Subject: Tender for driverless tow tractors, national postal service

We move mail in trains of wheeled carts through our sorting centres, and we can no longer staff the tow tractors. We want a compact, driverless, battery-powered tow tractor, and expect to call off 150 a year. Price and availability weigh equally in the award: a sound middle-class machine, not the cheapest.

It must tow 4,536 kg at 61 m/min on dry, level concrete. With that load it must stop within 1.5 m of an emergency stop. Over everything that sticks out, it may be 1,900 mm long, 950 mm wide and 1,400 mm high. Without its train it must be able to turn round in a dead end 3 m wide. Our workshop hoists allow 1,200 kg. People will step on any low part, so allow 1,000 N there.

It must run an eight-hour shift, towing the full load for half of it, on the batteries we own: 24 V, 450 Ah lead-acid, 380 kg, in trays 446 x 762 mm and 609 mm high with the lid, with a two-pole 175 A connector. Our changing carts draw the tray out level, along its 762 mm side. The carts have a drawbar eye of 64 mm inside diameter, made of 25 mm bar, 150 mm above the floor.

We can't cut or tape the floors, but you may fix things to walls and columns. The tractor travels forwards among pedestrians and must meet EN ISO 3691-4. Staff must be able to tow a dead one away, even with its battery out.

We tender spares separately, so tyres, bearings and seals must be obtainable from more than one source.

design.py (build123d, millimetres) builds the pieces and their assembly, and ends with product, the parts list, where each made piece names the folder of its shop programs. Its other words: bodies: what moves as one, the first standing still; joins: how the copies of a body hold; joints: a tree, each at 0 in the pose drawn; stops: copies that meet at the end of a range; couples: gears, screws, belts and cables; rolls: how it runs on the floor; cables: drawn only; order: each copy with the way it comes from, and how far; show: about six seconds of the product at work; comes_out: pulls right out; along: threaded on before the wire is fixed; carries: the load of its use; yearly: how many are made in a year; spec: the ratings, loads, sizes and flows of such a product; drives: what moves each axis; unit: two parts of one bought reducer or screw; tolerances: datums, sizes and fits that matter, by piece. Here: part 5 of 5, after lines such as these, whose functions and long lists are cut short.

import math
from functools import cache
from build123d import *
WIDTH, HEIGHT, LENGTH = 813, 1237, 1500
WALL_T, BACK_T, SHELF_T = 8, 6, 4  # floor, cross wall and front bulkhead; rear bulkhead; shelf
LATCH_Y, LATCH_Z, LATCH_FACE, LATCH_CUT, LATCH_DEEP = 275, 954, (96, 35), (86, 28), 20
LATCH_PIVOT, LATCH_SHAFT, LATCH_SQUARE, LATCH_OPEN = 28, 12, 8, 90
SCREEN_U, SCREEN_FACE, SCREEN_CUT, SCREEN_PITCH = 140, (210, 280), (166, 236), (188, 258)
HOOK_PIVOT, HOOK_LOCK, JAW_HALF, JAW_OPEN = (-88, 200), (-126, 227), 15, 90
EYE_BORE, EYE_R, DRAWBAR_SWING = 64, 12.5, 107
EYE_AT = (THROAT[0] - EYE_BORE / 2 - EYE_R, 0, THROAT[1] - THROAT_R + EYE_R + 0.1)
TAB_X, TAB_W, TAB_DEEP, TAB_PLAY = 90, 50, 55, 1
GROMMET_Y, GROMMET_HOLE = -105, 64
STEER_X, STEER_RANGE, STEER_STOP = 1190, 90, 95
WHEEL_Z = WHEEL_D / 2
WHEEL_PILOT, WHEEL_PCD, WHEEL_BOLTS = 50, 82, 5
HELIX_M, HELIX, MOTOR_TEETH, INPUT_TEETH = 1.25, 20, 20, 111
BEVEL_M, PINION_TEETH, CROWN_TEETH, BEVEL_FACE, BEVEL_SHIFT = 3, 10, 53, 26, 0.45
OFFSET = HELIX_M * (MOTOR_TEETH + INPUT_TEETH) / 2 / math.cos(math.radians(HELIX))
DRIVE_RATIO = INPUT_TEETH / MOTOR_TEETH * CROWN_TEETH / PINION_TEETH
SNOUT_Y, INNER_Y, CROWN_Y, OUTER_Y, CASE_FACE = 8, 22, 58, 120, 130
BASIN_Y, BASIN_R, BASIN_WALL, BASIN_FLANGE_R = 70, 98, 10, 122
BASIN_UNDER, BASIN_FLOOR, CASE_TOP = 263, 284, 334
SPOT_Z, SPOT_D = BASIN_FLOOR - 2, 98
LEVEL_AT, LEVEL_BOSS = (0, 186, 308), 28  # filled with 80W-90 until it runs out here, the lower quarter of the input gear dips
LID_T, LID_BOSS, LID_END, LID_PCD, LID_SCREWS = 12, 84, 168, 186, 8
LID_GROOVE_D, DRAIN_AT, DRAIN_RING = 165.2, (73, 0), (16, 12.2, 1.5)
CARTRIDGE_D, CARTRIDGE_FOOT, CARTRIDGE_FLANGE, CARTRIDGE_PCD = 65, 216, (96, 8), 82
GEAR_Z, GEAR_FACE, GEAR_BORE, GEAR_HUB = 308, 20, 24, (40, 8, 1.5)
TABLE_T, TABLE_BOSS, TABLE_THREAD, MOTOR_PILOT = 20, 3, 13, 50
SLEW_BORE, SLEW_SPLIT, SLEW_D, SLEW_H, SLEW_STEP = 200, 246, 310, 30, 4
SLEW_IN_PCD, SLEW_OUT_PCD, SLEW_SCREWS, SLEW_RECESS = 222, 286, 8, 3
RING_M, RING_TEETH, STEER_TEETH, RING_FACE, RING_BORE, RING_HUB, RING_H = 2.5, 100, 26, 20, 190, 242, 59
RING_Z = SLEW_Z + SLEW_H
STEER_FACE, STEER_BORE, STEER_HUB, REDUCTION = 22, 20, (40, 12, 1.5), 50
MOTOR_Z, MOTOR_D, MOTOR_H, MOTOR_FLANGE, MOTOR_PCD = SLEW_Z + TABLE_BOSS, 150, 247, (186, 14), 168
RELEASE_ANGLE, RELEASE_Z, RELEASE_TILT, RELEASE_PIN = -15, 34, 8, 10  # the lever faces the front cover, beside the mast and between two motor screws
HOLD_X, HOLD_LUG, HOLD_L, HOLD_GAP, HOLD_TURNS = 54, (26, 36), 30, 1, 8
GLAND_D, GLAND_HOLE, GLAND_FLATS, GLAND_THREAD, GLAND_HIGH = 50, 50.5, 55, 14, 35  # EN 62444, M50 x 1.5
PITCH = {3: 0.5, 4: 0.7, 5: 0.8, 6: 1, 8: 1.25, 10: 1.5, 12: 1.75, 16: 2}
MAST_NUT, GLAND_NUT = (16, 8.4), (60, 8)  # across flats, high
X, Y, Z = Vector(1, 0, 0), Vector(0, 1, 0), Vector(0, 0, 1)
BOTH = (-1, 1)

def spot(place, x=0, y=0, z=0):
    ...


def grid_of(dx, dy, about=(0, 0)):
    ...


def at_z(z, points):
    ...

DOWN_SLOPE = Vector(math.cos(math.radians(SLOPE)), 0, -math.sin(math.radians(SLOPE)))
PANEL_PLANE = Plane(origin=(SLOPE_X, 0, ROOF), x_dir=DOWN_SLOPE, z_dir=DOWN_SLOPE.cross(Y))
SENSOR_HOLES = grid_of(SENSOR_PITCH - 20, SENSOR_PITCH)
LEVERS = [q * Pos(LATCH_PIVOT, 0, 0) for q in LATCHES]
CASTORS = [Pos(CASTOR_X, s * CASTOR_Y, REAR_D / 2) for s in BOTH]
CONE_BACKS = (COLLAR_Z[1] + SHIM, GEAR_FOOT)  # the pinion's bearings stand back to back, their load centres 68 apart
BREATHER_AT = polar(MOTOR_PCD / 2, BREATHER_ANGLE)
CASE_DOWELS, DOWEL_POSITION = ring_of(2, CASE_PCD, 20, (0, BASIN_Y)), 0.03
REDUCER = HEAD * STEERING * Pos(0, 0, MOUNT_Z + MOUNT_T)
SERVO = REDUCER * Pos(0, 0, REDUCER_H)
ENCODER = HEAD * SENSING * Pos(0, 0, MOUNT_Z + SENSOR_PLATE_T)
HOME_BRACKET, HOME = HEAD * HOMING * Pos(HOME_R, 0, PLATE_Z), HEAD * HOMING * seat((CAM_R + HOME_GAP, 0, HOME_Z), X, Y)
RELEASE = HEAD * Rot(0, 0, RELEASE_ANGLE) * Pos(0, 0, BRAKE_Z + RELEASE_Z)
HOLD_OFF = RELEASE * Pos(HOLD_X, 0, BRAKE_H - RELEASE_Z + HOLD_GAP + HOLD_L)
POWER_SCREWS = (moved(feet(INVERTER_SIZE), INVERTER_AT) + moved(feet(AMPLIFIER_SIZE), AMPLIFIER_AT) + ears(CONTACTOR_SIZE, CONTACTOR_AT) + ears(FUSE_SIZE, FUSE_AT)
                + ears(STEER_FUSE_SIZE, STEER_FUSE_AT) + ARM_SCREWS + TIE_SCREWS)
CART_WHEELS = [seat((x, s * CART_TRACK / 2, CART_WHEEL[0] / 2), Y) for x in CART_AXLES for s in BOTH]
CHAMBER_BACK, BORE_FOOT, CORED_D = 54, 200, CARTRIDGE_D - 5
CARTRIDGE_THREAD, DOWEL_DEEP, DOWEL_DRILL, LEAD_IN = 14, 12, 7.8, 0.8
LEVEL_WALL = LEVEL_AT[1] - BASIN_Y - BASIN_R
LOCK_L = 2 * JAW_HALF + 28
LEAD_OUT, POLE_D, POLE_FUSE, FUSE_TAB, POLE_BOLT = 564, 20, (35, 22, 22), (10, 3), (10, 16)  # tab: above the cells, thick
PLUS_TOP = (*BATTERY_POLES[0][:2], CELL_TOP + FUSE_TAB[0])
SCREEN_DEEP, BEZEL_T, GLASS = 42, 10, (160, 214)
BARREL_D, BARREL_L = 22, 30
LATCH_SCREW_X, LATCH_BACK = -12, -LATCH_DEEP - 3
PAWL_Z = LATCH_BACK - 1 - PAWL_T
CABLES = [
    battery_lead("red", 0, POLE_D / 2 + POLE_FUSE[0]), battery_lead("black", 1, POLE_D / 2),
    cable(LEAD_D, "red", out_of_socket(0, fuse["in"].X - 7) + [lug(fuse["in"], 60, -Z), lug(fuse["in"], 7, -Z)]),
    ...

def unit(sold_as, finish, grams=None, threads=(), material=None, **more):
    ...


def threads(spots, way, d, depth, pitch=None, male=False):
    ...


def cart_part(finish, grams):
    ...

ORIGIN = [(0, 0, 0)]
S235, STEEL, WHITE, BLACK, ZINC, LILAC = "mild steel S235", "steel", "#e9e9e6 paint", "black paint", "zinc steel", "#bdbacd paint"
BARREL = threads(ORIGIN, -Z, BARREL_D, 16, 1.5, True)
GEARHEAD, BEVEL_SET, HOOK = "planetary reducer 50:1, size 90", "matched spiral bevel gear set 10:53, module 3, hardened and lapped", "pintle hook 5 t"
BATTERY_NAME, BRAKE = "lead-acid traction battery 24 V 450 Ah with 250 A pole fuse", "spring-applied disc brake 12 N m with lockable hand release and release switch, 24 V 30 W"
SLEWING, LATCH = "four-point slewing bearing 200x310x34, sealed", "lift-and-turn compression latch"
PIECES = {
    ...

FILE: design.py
    "Navigation laser": unit("navigation laser 270 degrees, 24 V 10 W", "#2f6fae paint", 900, threads(at_z(0, SENSOR_HOLES), Z, 5, 11)),
    "Navigation laser hood": unit("navigation laser 270 degrees, 24 V 10 W", "black plastic", 250),
    "Touchscreen": unit("touchscreen 10.4 inch, 24 V 12 W", "black plastic", 1500, threads(at_z(0, grid_of(*SCREEN_PITCH)), Z, 4, BEZEL_T - 2)),
    "Screen glass": unit("touchscreen 10.4 inch, 24 V 12 W", "#27405c plastic", 170),
    "Lamp base": unit("amber LED beacon 24 V 3 W", "#dcdcd8 plastic", 80, BARREL),
    "Lamp lens": unit("amber LED beacon 24 V 3 W", "#ffb81e plastic", 25),
    "Stop button collar": unit("emergency stop switch 22 mm, two contacts", "yellow plastic", 45, BARREL),
    "Stop button": unit("emergency stop switch 22 mm, two contacts", "red plastic", 15),
    "Key switch": unit("key switch 22 mm, 24 V 15 A", "chrome", 70, BARREL),
    "Brake release switch": unit("key switch 22 mm, two changeover contacts and one break contact, 24 V 3 A", "chrome", 80, BARREL),
    "Start button": unit("push button switch 22 mm, green", "green plastic", 30, BARREL),
    "Reset button": unit("push button switch 22 mm, blue", "blue plastic", 30, BARREL),
    "Antenna": unit("puck antenna 2.4 and 5 GHz", "black plastic", 90, BARREL),
    "Cable gland": unit("cable gland M22 for two cables", "black plastic", 15, BARREL),
    "Pendant socket": unit("pendant socket with angled plug, 22 mm", "black plastic", 50, BARREL),
    "Panel nut": unit("panel nut M22x1.5", "black plastic", 3, threads(ORIGIN, Z, BARREL_D, 6, 1.5)),
    "Pendant": unit("hand pendant with six buttons, enabling switch and two-channel stop", "black plastic", 320),
    "Cover latch": unit(LATCH, BLACK, 80, threads([(LATCH_SCREW_X, 0, -LATCH_DEEP)], Z, 5, 12)),
    "Latch lever": unit(LATCH, BLACK, 40, threads([(0, 0, PAWL_Z + 0.5)], Z, 5, 13)),
    "Latch bracket": unit("mounting bracket for a lever latch", ZINC, 55),
    "Latch pawl": unit("pawl with pad and peg for a lever latch", ZINC, material=STEEL),
    "Lead grommet": unit(f"grommet for a {GROMMET_HOLE} hole in {WALL_T} mm plate", "black rubber", 15, material="rubber EPDM"),
    "Lead gland": unit("cable gland M50x1.5 with six-hole insert", "black plastic", 95, threads(ORIGIN, -Z, GLAND_D, GLAND_THREAD, 1.5, True)),
    "Gland nut": unit("gland lock nut M50x1.5", "black plastic", 11, threads(ORIGIN, Z, GLAND_D, GLAND_NUT[1], 1.5)),
    "P-clip": unit("lined P-clip 6, DIN 3016", ZINC, 4),
    "Edge trim": unit("grommet strip for 8 mm plate", "black rubber", 70, material="rubber EPDM"),
    "Window trim": unit("grommet strip for 8 mm plate, 900 long", "black rubber", 55, material="rubber EPDM"),
    "Bung": unit("blind grommet for an 18 hole", "black rubber", 4, material="rubber EPDM"),
    "Earthing strap": unit("antistatic strap 25 x 3", "black rubber", 12, material="rubber"),
    "Battery tray": unit(BATTERY_NAME, "#7f837f paint", 68000),
    "Battery cells": unit(BATTERY_NAME, "black plastic", 304000, threads([PLUS_TOP], -Z, *POLE_BOLT)),
    "Pole fuse": unit(BATTERY_NAME, "red plastic", 60),
    "Pole bolt": unit(BATTERY_NAME, "red plastic", 20, threads(ORIGIN, -Z, *POLE_BOLT, male=True)),  # its head is insulated
    "Battery lid": unit(BATTERY_NAME, "#7f837f paint", 8000),
    "Battery socket": unit("two-pole battery socket 175 A", "#a9a9ad plastic", 160),
    "Battery plug": unit("two-pole battery plug 175 A with handle", "#a9a9ad plastic", 190),
    "Pintle hook": unit(HOOK, BLACK, material="cast steel"),
    "Hook jaw": unit(HOOK, BLACK, material="cast steel"),
    "Lock pin": unit("wire lock pin 8 x 58 with chain", ZINC, material=STEEL),
    "Cart deck": cart_part(LILAC, 95000),
    "Cart bogie": cart_part(LILAC, 26000),
    "Cart drawbar": cart_part(LILAC, 7000),
    "Cart coupler pin": cart_part("#a8923c paint", 1100),
    "Cart wheel": cart_part("#4d4e54 paint", 5000),
    "Cart tyre": {**cart_part("#2b2b33 rubber", 800), "prop": False},
}
PIECES["Turntable"]["threads"] = threads([(*BREATHER_AT, 0)], Z, 10, TABLE_T + TABLE_BOSS, 1)
PIECES["Gear case"]["threads"] = threads([LEVEL_AT], -Y, 12, LEVEL_WALL, 1.5)
PIECES["Gear cover"]["threads"] = threads([(*DRAIN_AT, OUTER_Y)], Z, 12, CASE_FACE + LID_T - OUTER_Y, 1.5)


# ================================================================ bodies, joins and order
def copies(name, *numbers):
    """copies("Post", 1, 3) gives Post-1 to Post-3; one number gives that copy, none the first."""
    return [f"{name}-{k}" for k in range((numbers or (1,))[0], (numbers or (1,))[-1] + 1)]


def first(*names):
    return [f"{name}-1" for name in names]


def joined(how, pairs):
    return [[a, b, how] for a, others in pairs.items() for b in others]


def put(what, way=None, travel=0, **more):
    what = [what] if isinstance(what, str) else what
    return {"put": what, **({"from": list(way), "travel": travel} if way is not None else {}), **more}


def group(name, steps, way=None, travel=0, **more):
    return [{"group": name, "steps": steps}, put("@" + name, way, travel, **more)]


def hinge(name, parent, at, axis, **more):
    return {"name": name, "type": "hinge", "on": parent, "moves": name, "at": list(at), "axis": list(axis), **more}


SIDES = ("right", "left")
CART_WHEEL_NAMES = [f"cart {end} {side} wheel" for end in ("rear", "front") for side in SIDES]

BODIES = {
    "frame": first("Battery floor"),
    "head": first("Gear case", "Gear cover", "Cover O-ring", "Drain plug", "Level plug", "Shaft seal", "Pinion cartridge", "Basin O-ring", "Turntable", "Breather", "Motor O-ring",
                  "Slewing inner ring", "Ring gear", "Traction stator", "Brake magnet", "Motor encoder", "Stator coupling", "Lead bracket") + ["Lead gland-2", "Gland nut-2"]
    + [c for name, n in (("Cover screw", 8), ("Sealing ring", 2), ("Wheel bearing cup", 2), ("Pinion bearing cup", 2), ("Cartridge screw", 4), ("Dowel", 2), ("Case screw", 6), ("Ring screw", 8),
                         ("Motor screw", 6), ("Brake screw", 3), ("Tacho screw", 2), ("Lead bracket screw", 2)) for c in copies(name, 1, n)],
    "drive wheel": first("Wheel shaft", "Shaft spacer", "Crown key", "Crown wheel", "Drive wheel centre", "Drive wheel tread") + ["Large end washer-3", "End bolt-3"]
    + copies("Crown shim", 1, 2) + copies("Wheel bearing cone", 1, 2) + copies("Wheel bolt", 1, WHEEL_BOLTS),
    "pinion shaft": first("Bevel pinion", "Pinion shim", "Pinion spacer", "Input key", "Input gear", "Small end washer", "Gear bolt") + copies("Pinion bearing cone", 1, 2),
    "traction rotor": first("Traction rotor", "Motor key", "Motor pinion", "Pinion washer", "Pinion screw", "Brake key", "Brake disc", "Brake nut", "Tacho key", "Motor encoder hub", "Hub set screw"),
    "release lever": first("Release lever"),
    "hold-off screw": first("Hold-off screw"),
    "steering pinion": first("Reducer output", "Steering pinion", "Steering key") + ["Small end washer-2", "Gear bolt-2"],
    "steering rotor": first("Steering rotor", "Reducer input", "Servo key"),
    "encoder gear": first("Steering encoder shaft", "Encoder gear", "Encoder key", "Set screw"),
    **{f"{side} rear wheel": [f"Rear wheel centre-{k}", f"Rear wheel tread-{k}", *copies("Rear bearing outer", 2 * k - 1, 2 * k)] for k, side in enumerate(SIDES, 1)},
    **{f"{side} latch": [f"{name}-{k}" for name in ("Latch lever", "Latch pawl", "Pawl washer", "Pawl screw")] for k, side in enumerate(SIDES, 1)},
    "hook jaw": first("Hook jaw"),
    "lock pin": first("Lock pin"),
    "cart": first("Cart deck", "Cart drawbar", "Cart coupler pin") + copies("Cart bogie", 1, 2),
    **{name: [f"Cart wheel-{k}", f"Cart tyre-{k}"] for k, name in enumerate(CART_WHEEL_NAMES, 1)},
}

# The chassis, the castor forks and the mast are MAG-welded; tongues and cleats are spot-welded
JOINS = joined("weld", {
    "Battery floor-1": copies("Floor rail", 1, 2) + first("Cross wall", "Front bulkhead", "Rear bulkhead") + copies("Side plate", 1, 2) + copies("Retainer cheek", 1, 2),
    "Cross wall-1": copies("Floor rail", 1, 2) + copies("Hitch cheek", 1, 2) + first("Hitch top", "Right fender", "Left fender") + copies("Side plate", 1, 2),
    "Shelf-1": first("Rear bulkhead", "Front bulkhead") + copies("Side plate", 1, 2) + copies("Lifting lug", 1, 2),
    "Front bulkhead-1": copies("Floor rail", 1, 2) + first("Drive seat") + copies("Gusset", 1, 2) + copies("Side plate", 1, 2),
    "Rear bulkhead-1": copies("Side plate", 1, 2),
    "Hitch back-1": copies("Hitch cheek", 1, 2) + first("Hitch top", "End plate"),
    "Hitch top-1": copies("Hitch cheek", 1, 2),
    "Right fender-1": ["Hitch cheek-1", "Side plate-1"],
    "Left fender-1": ["Hitch cheek-2", "Side plate-2"],
    "Drive seat-1": copies("Gusset", 1, 2),
    "Nose shell-1": copies("Side plate", 1, 2) + copies("Slot floor", 1, 2) + first("Front sill") + copies("Cheek strip", 1, 2),
    **{f"Side plate-{k}": [f"Cover stop-{k}", f"Roof ledge-{k}", f"Lifting lug-{k}"] for k in (1, 2)},
    **{f"Castor plate-{k}": copies("Castor leg", 2 * k - 1, 2 * k) for k in (1, 2)},
    "Rear cover-1": copies("Cover tongue", 1, 2),
    "Operator panel-1": copies("Panel cleat", 1, 2),
    "Laser mast-1": first("Mast foot", "Laser bracket"),
}) + joined("press", {
    "Gear case-1": first("Shaft seal", "Wheel bearing cup") + copies("Dowel", 1, 2),
    "Drive plate-1": copies("Seat dowel", 1, 2),
    "Wheel shaft-1": copies("Wheel bearing cone", 1, 2),
    "Bevel pinion-1": copies("Pinion bearing cone", 1, 2),
    **{f"Rear wheel centre-{k}": copies("Rear bearing outer", 2 * k - 1, 2 * k) for k in (1, 2)},
    "Pinion cartridge-1": copies("Pinion bearing cup", 1, 2),
    **{f"Panel cleat-{k}": copies("Clinch nut", k) for k in (1, 2)},
    "Operator panel-1": copies("Clinch nut", 3, 6),
    "Laser bracket-1": copies("Laser dowel", 1, 2),
    "Control tray-1": copies("Standoff", 1, 4),
    "Battery socket-1": first("Battery plug"),  # its sprung contacts hold it, and a hand pulls it out
}) + joined("snap", {
    "Top-hat rail-1": first("Safety controller"),
    "Front bulkhead-1": first("Edge trim", "Window trim", "Lead grommet") + copies("Bung", 1, 2),
}) + joined("rests", {
    "Battery tray-1": copies("Battery slide", 1, 2),
    **{f"Battery retainer-{k}": first("Battery floor") for k in (1, 2)},
    "Rear cover-1": copies("Roof ledge", 1, 2),  # its tongues hold its foot, and the two pawls keep it from lifting
    "Pendant-1": first("Rear cover"),
})

OUT_OF_PANEL = PANEL_PLANE.z_dir
CHASSIS_STEPS = [
    put("Battery floor-1"), put(copies("Floor rail", 1, 2), -Z, 150), put("Cross wall-1", -X, 50), put("Front bulkhead-1", X, 50), put("Rear bulkhead-1", Z, 1000), put("Shelf-1", Z, 200),
    put(copies("Hitch cheek", 1, 2), -X, 400), put("Hitch back-1", -X, 50), put("Hitch top-1", Z, 50), put("End plate-1", -X, 50),
    put("Right fender-1", -Y, 250), put("Left fender-1", Y, 250), put("Drive seat-1", X, 400), put("Gusset-1", -Y, 200), put("Gusset-2", Y, 200),
    put("Side plate-1", -Y, 50), put("Side plate-2", Y, 50), put(copies("Retainer cheek", 1, 2), -Z, 150), put(copies("Cover stop", 1, 2), Z, 800),
    put(copies("Lifting lug", 1, 2), Z, 200), put(copies("Roof ledge", 1, 2), Z, 50),
    *group("nose", [put("Nose shell-1"), put(copies("Slot floor", 1, 2), -Z, 100), put("Front sill-1", -X, 50), put("Cheek strip-1", Y, 50), put("Cheek strip-2", -Y, 50)], X, 400),
]


def castor_steps(k, head):
    a, b = 2 * k - 1, 2 * k
    rings = lambda n: [f"Rear bearing inner-{n}", f"Rear bearing outer-{n}"]
    wheel = [put([f"Rear wheel centre-{k}", f"Rear wheel tread-{k}"]), put(rings(a), head, 30), put(f"Bearing sleeve-{k}", -head, 70), put(rings(b), -head, 30)]
    return group(f"castor {k}", [
        put(f"Castor plate-{k}"), put(copies("Castor leg", a, b), -Z, 50), *group(f"rear wheel {k}", wheel, -Z, 130), put(copies("Wheel spacer", a, b), -Z, 100),
        put(f"Castor axle-{k}", head, 130), put(f"Large end washer-{k}", -head, 30), put(f"End bolt-{k}", -head, 50)], -Z, 280)


taper = lambda name, k: [f"{name} bearing cone-{k}", f"{name} bearing cup-{k}"]
CARTRIDGE_STEPS = [put("Bevel pinion-1"), put("Pinion shim-1", Z, 120), put(taper("Pinion", 1), Z, 120), put("Pinion spacer-1", Z, 100), put("Pinion cartridge-1", Z, 120),
                   put(taper("Pinion", 2), Z, 60), put("Input key-1", Y, 60)]
DRIVE_UNIT_STEPS = [
    put("Gear case-1"), put(taper("Wheel", 1), Y, 180), put("Shaft seal-1", -Y, 70), put("Wheel shaft-1", -Y, 200), put("Shaft spacer-1", Y, 160), put("Crown shim-1", Y, 160),
    put("Crown key-1", path=[[0, 0, -10], [0, 130, 0]]), *group("pinion cartridge", CARTRIDGE_STEPS, Z, 170),
    put(copies("Cartridge screw", 1, 4), Z, 70), put("Input gear-1", Z, 60), put("Small end washer-1", Z, 30), put("Gear bolt-1", Z, 50),
    put("Crown wheel-1", Y, 140), put("Crown shim-2", Y, 80), put(taper("Wheel", 2), Y, 80), put("Large end washer-3", Y, 60), put("End bolt-3", Y, 80),
    *group("gear cover", [put("Gear cover-1"), put("Cover O-ring-1", -Y, 20), put("Sealing ring-1", Y, 30), put("Drain plug-1", Y, 40)], Y, 80), put(copies("Cover screw", 1, 8), Y, 80),
    put("Sealing ring-2", Y, 20), put("Level plug-1", Y, 30),
    put(copies("Dowel", 1, 2), Z, 30), put("Basin O-ring-1", Z, 30), put("Turntable-1", Z, 40), put(copies("Case screw", 1, 6), Z, 50), put("Motor O-ring-1", Z, 30),
    put(first("Drive wheel centre", "Drive wheel tread"), -Y, 120), put(copies("Wheel bolt", 1, WHEEL_BOLTS), -Y, 130), put(first("Slewing inner ring", "Slewing outer ring"), Z, 30),
    put("Ring gear-1", Z, 30), put(copies("Ring screw", 1, SLEW_SCREWS), Z, 110),
]
MOTOR_STEPS = [put(first("Traction stator", "Traction rotor")), put("Motor key-1", X, 100), put("Motor pinion-1", -Z, 40), put("Pinion washer-1", -Z, 20), put("Pinion screw-1", -Z, 30),
               put("Brake key-1", X, 100), put(first("Brake magnet", "Brake disc", "Release lever", "Hold-off screw"), Z, 120), put("Brake nut-1", Z, 120), put(copies("Brake screw", 1, 3), Z, 150),
               put("Tacho key-1", X, 120), put(first("Motor encoder", "Motor encoder hub", "Stator coupling"), Z, 90), put(copies("Tacho screw", 1, 2), Z, 90), put("Hub set screw-1", -X, 120)]
radial = lambda place: spot(place, 1) - spot(place)
STEERING_STEPS = [put(first("Reducer case", "Reducer output", "Reducer input")), put("Steering key-1", radial(REDUCER), 100), put("Steering mount-1", -Z, 60), put(copies("Reducer screw", 1, 4), -Z, 60),
                  put("Steering pinion-1", -Z, 50), put("Small end washer-2", -Z, 20), put("Gear bolt-2", -Z, 40),
                  *group("steering motor", [put(first("Steering stator", "Steering rotor")), put("Servo key-1", radial(SERVO), 60)], Z, 50), put(copies("Servo screw", 1, 4), Z, 170)]
ENCODER_STEPS = [put(first("Steering encoder", "Steering encoder shaft")), put("Encoder mount-1", -Z, 50), put(copies("Encoder screw", 1, 3), -Z, 50),
                 put("Encoder key-1", radial(ENCODER), 60), put("Encoder gear-1", -Z, 40), put("Set screw-1", -radial(ENCODER), 100)]
POWER_STEPS = [put("Heat plate-1"), put(first("Traction inverter", "Steering amplifier", "Contactor", "Fuse block", "Steering fuse", "Cable arm", "Tie rail"), X, 100),
               put(copies("Power screw", 1, len(POWER_SCREWS)), X, 270), put("Lead gland-1", X, 30), put("Gland nut-1", path=[[-15, 0, 0], [0, 0, 220]])]
CONTROL_STEPS = [put("Control tray-1"), put(copies("Standoff", 1, 4), -Z, 30), put(first("Converter", "Top-hat rail", "Distribution board"), Z, 40),
                 put(copies("Converter screw", 1, 4) + copies("Rail screw", 1, 2) + copies("Board screw", 1, 4), Z, 70), put("Safety controller-1", Z, 70)]
PANEL_STEPS = [
    put("Operator panel-1"), put(copies("Clinch nut", 3, 4), Y, 40), put(copies("Clinch nut", 5, 6), -Y, 40),
    *[step for k in (1, 2) for step in group(f"cleat {k}", [put(f"Panel cleat-{k}"), put(f"Clinch nut-{k}", -X, 60)], -Z, 80)],
    put(first("Touchscreen", "Screen glass"), OUT_OF_PANEL, 70), put(copies("Screen screw", 1, 4), -OUT_OF_PANEL, 70),
    *[put([f"Lamp base-{k}", f"Lamp lens-{k}"], Z, 50) for k in (1, 2)], put("Pendant socket-1", Z, 50), put(copies("Panel nut", 1, 3), -Z, 50),
    *[put([f"Stop button collar-{k}", f"Stop button-{k}"], OUT_OF_PANEL, 50) for k in (1, 2)],
    put(first("Key switch", "Brake release switch", "Start button", "Reset button", "Antenna", "Cable gland"), OUT_OF_PANEL, 50), put(copies("Panel nut", 4, 11), -OUT_OF_PANEL, 70),
]
MAST_STEPS = [put("Mast foot-1"), put("Laser mast-1", Z, 30), put("Laser bracket-1", Z, 30), put(copies("Laser dowel", 1, 2), Z, 20),
              put(first("Navigation laser", "Navigation laser hood"), Z, 30), put(copies("Laser screw", 1, 4), -Z, 40)]
COVER_STEPS = [put("Rear cover-1"), put(copies("Cover tongue", 1, 2), -Z, 100), *[put([f"Cover latch-{k}", f"Latch lever-{k}"], -X, 40) for k in (1, 2)],
               *[put(copies(name, 1, 2), X, 660) for name in ("Latch bracket", "Latch screw", "Latch pawl", "Pawl washer", "Pawl screw")]]
ORDER = [
    *CHASSIS_STEPS,
    *castor_steps(1, Y), *castor_steps(2, -Y), put(copies("Castor screw", 1, 8), Z, 100),
    put("Cooling fan-1", path=[[0, 40, 0], [400, 0, 0]]), put("Finger guard-1", path=[[0, 10, 0], [400, 0, 0]]), put(copies("Fan screw", 1, 4), Y, 60),
    put(copies("P-clip", 1, 4), Y, 40), put(copies("Clip screw", 1, 4), Y, 40),
    *group("drive plate", [put("Drive plate-1"), put(copies("Seat dowel", 1, 2), Z, 40)], path=[[0, 0, -20], [520, 0, 0]]),
    put(["Seat shim-1", "Seat shim-3"], Y, 50), put(["Seat shim-2", "Seat shim-4"], -Y, 50), put(copies("Seat screw", 1, 4), Z, 790),
    put("Home bracket-1", -Z, 360), put(copies("Home bracket screw", 1, 2), -Z, 380),
    *group("home switch", [put("Home switch-1"), put("Home switch nut-1", -radial(HOME_BRACKET), 40)], radial(HOME_BRACKET), 40), put("Home switch nut-2", -radial(HOME_BRACKET), 30),
    put(copies("End stop", 1, 2), -Z, 350), put(copies("Stop screw", 1, 2), -Z, 330),
    *group("drive unit", DRIVE_UNIT_STEPS, -Z, 460), put(copies("Slewing screw", 1, SLEW_SCREWS), Z, 820),
    *group("traction motor", MOTOR_STEPS, path=[[0, 0, 25], [0, 0, 880]], at=[STEER_X, 0, GEAR_Z], lead=math.pi * HELIX_M * MOTOR_TEETH / math.sin(math.radians(HELIX))),
    put(copies("Motor screw", 1, 6), Z, 850), put("Breather-1", Z, 830), put(copies("Post", 1, 5), Z, 780),
    *group("steering gearmotor", STEERING_STEPS, Z, 780), put(copies("Mount screw", 1, 3), Z, 790),
    *group("steering encoder", ENCODER_STEPS, Z, 780), put(copies("Encoder mount screw", 1, 2), Z, 790),
    put(first("Edge trim", "Window trim", "Lead grommet") + copies("Bung", 1, 2), -X, 40), put("Horn-1", X, 520), put(copies("Horn screw", 1, 2), X, 520),
    put("Plug plate-1", path=[[20, 0, 0], [0, -2, 0], [0, 0, 800]]), put(copies("Plug plate screw", 1, 4), X, 60), put("Battery socket-1", -X, 40), put(copies("Socket screw", 1, 2), -X, 60),
    put(copies("P-clip", 5, 6), -Y, 40), put(copies("Clip screw", 5, 6), -Y, 40),
    *group("power panel", POWER_STEPS, X, 520), put(copies("Heat plate screw", 1, 4), X, 520),
    *group("lead bracket", [put("Lead bracket-1"), put("Lead gland-2", Z, 30), put("Gland nut-2", -Z, 200)], X, 400), put(copies("Lead bracket screw", 1, 2), -Y, 60),
    put(copies("Mast stud", 1, 3), -Z, 450), put(copies("Mast nut", 1, 3), Z, 750), *group("laser mast", MAST_STEPS, Z, 750),
    put("Mast nut-4", path=[[0, 0, 40], [0, 100, 0], [150, 0, 0]]), put(copies("Mast nut", 5, 6), path=[[0, 0, 40], [60, 0, 0]]),
    *group("scanner", [put("Scanner bracket-1"), put(first("Scanner housing", "Scanner hood"), -Z, 80), put(copies("Jack screw", 1, 3) + copies("Sensor screw", 1, 4), Z, 30)], -Z, 250),
    put(copies("Scanner bracket screw", 1, 2), X, 30),
    put("Vent grille-1", -Y, 30), put("Vent grille-2", Y, 30), put(copies("Grille screw", 1, 4), -Y, 30), put(copies("Grille screw", 5, 8), Y, 30),
    put("Earthing strap-1", -Z, 100), put("Strap screw-1", Y, 40),
    put(first("Computer", "Radio"), -X, 500), put(copies("Cabinet screw", 1, 8), -X, 500),
    *group("control tray", CONTROL_STEPS, Z, 200), put(copies("Tray screw", 1, 4), Z, 200),
    put(copies("Battery slide", 1, 2), -Y, 810), put(copies("Slide screw", 1, 6), Z, 60), put(first("Battery guide", "Rear guide"), -Y, 810),
    put(copies("Guide screw", 1, 3), -X, 80), put(copies("Rear guide screw", 1, 3), X, 60),
    *group("operator panel", PANEL_STEPS, path=[[0, 0, 6], list(DOWN_SLOPE * -190), [0, 0, 400]]), put(copies("Slotted shim", 1, 4), -OUT_OF_PANEL, 50),
    put(copies("Side screw", 1, 2), -Y, 30), put(copies("Side screw", 3, 4), Y, 30),
    put("Front cover-1", X, 250), put(copies("Front screw", 1, 5), X, 30),
    *group("rear cover", COVER_STEPS, Z, 920),  # with both latches open, their pawls hanging down
    put(first("Battery tray", "Battery cells", "Pole fuse", "Pole bolt", "Battery lid"), -Y, 800),
    put("Battery plug-1", path=[[0, -100, 0], [0, 0, 260], [0, -110, 0]]),  # drawn out by its handle, it is lifted over the lid, where the charger's plug meets it
    put("Battery retainer-1", path=[[0, 0, TAB_DEEP + 5], [0, -50, 0]]), put("Battery retainer-2", path=[[0, 0, TAB_DEEP + 5], [0, 50, 0]]),
    put("Adapter plate-1", -X, 30), put(copies("Adapter bolt", 1, 4), -X, 60), put(first("Pintle hook", "Hook jaw"), -X, 30), put(copies("Hook bolt", 1, 4), -X, 200),
    put(BODIES["cart"] + copies("Cart wheel", 1, 4) + copies("Cart tyre", 1, 4), path=[[0, 0, 47], [-150, 0, 0]], aside={"Hook jaw-1": [0, 0, 80]}),
    put("Lock pin-1", -Y, 70), put("Pendant-1", Z, 100),
]

TOP_SPEED = 61000 / 60  # mm/s
STEER_RATIO = REDUCTION * RING_TEETH / STEER_TEETH
TRACTION_NM, SERVO_NM = 8.4, 1.27  # rated, at the motors
DRAWBAR_PULL, SKID_PULL = 1900, 3300  # N: starting 4536 kg; the most before the drive wheel slips

product = {
    "name": "Compact tugger guided vehicle",
    "yearly": 150,
    "pieces": PIECES,
    "bodies": BODIES,
    "joins": JOINS,
    "joints": [
        {**hinge("head", "frame", (STEER_X, 0, RING_Z - SLEW_H / 2), Z, range=[-STEER_RANGE, STEER_RANGE]), "name": "steering"},
        hinge("drive wheel", "head", (STEER_X, 0, WHEEL_Z), Y),
        hinge("pinion shaft", "head", (STEER_X, OFFSET, sum(CONE_BACKS) / 2), Z),
        hinge("traction rotor", "head", (STEER_X, 0, MOTOR_Z), Z),
        hinge("release lever", "head", spot(RELEASE), spot(RELEASE) - spot(RELEASE, 0, 1), range=[0, RELEASE_TILT], holds_by=["Hold-off screw-1", "Brake magnet-1"]),
        {**hinge("hold-off screw", "release lever", spot(HOLD_OFF), -Z, range=[0, 360 * HOLD_TURNS], after={"release lever": RELEASE_TILT}), "type": "screw", "pitch": PITCH[6]},
        hinge("steering pinion", "frame", spot(REDUCER), Z),
        hinge("steering rotor", "frame", spot(SERVO), Z),
        hinge("encoder gear", "frame", spot(ENCODER), Z),
        *[hinge(f"{side} rear wheel", "frame", spot(c), Y) for side, c in zip(SIDES, CASTORS)],
        *[hinge(f"{side} latch", "frame", spot(q), X * -s, range=[0, LATCH_OPEN], holds_by=[f"Cover latch-{k}", f"Latch lever-{k}"]) for k, side, s, q in zip((1, 2), SIDES, BOTH, LEVERS)],
        {"name": "lock pin", "type": "slide", "on": "frame", "moves": "lock pin", "at": [HOOK_LOCK[0], 0, HOOK_LOCK[1]], "axis": [0, -1, 0], "range": [0, LOCK_L + 5], "comes_out": True},
        hinge("hook jaw", "frame", (HOOK_PIVOT[0], 0, HOOK_PIVOT[1]), Y, range=[0, JAW_OPEN], after={"lock pin": LOCK_L + 5}, holds_by="hand"),
        {**hinge("cart", "frame", EYE_AT, Z, range=[-DRAWBAR_SWING, DRAWBAR_SWING], slack=True), "name": "drawbar"},
        *[hinge(name, "cart", spot(w), Y) for name, w in zip(CART_WHEEL_NAMES, CART_WHEELS)],
    ],
    "stops": [{"joint": "hold-off screw", "at": 360 * HOLD_TURNS, "between": ["Hold-off screw-1", "Brake magnet-1"]}],
    "couples": [
        {"follows": "pinion shaft", "drive": "drive wheel", "ratio": -CROWN_TEETH / PINION_TEETH, "between": ["Bevel pinion-1", "Crown wheel-1"]},
        {"follows": "traction rotor", "drive": "pinion shaft", "ratio": -INPUT_TEETH / MOTOR_TEETH, "between": ["Motor pinion-1", "Input gear-1"]},
        {"follows": "steering pinion", "drive": "steering", "ratio": -RING_TEETH / STEER_TEETH, "between": ["Steering pinion-1", "Ring gear-1"]},
        {"follows": "steering rotor", "drive": "steering pinion", "ratio": REDUCTION, "between": ["Reducer input-1", "Reducer output-1"], "unit": True},
        {"follows": "encoder gear", "drive": "steering", "ratio": -RING_TEETH / STEER_TEETH, "between": ["Encoder gear-1", "Ring gear-1"]},
    ],
    # Rated torques are less the gears' losses; the peaks are at the controllers' current limits. The steering's end stops stand 5 degrees past its range
    "drives": [
        {"joint": "drive wheel", "by": ["Traction stator-1", "Traction rotor-1"], "rated": round(0.9 * TRACTION_NM * DRIVE_RATIO), "peak": round(1.6 * TRACTION_NM * DRIVE_RATIO),
         "speed": round(math.degrees(TOP_SPEED / WHEEL_Z)), "brake": True},
        {"joint": "steering", "by": ["Steering stator-1", "Steering rotor-1"], "rated": round(0.88 * SERVO_NM * STEER_RATIO), "peak": round(1.6 * SERVO_NM * STEER_RATIO), "speed": 60},
    ],
    "rolls": {"along": [1, 0, 0], "driven_by": "drive wheel",
              "wheels": [["drive wheel", "Drive wheel tread-1"], *[[f"{side} rear wheel", f"Rear wheel tread-{k}"] for k, side in enumerate(SIDES, 1)],
                         *[[name, f"Cart tyre-{k}"] for k, name in enumerate(CART_WHEEL_NAMES, 1)]]},
    # The two dowels place the motor's pilot relative to the cartridge's bore, and so set the helical pair's centre distance
    "tolerances": {
        "Gear case": {"datums": [[0, BASIN_Y + BASIN_FLANGE_R - 2, CASE_TOP], [0, OFFSET + CARTRIDGE_D / 2, (SPOT_Z + BORE_FOOT) / 2]],
                      "features": [{"at": [*q, CASE_TOP - DOWEL_DEEP / 2], "size": "H7", "position": DOWEL_POSITION} for q in CASE_DOWELS]},
        "Turntable": {"datums": [[0, BASIN_Y, 0], [MOTOR_PILOT / 2, 0, TABLE_T / 2]],
                      "features": [{"at": [*q, TABLE_T / 2], "size": "H7", "position": DOWEL_POSITION} for q in CASE_DOWELS]},
    },
    "cables": CABLES,
    "order": ORDER,
    "show": [
        {"light": True, "seconds": 0.4},
        {"move": {"steering": 50}, "seconds": 1},
        {"move": {"steering": -50}, "seconds": 2},
        {"move": {"steering": 0}, "seconds": 1},
        {"move": {"drive wheel": 720}, "seconds": 2.6},
    ],
    "carries": [{"on": ["Pintle hook-1"], "newtons": DRAWBAR_PULL, "way": [-1, 0, 0]}],
    "spec": {"size": [None, None, HEIGHT], "grams": 900000, "volts": 24, "watts": 2600, "run_hours": 8,
             "loads": [{"on": "Pintle hook-1", "newtons": SKID_PULL, "way": [-1, 0, 0]}, {"on": "Hitch top-1", "newtons": 1000, "way": [0, 0, -1]}]},
}
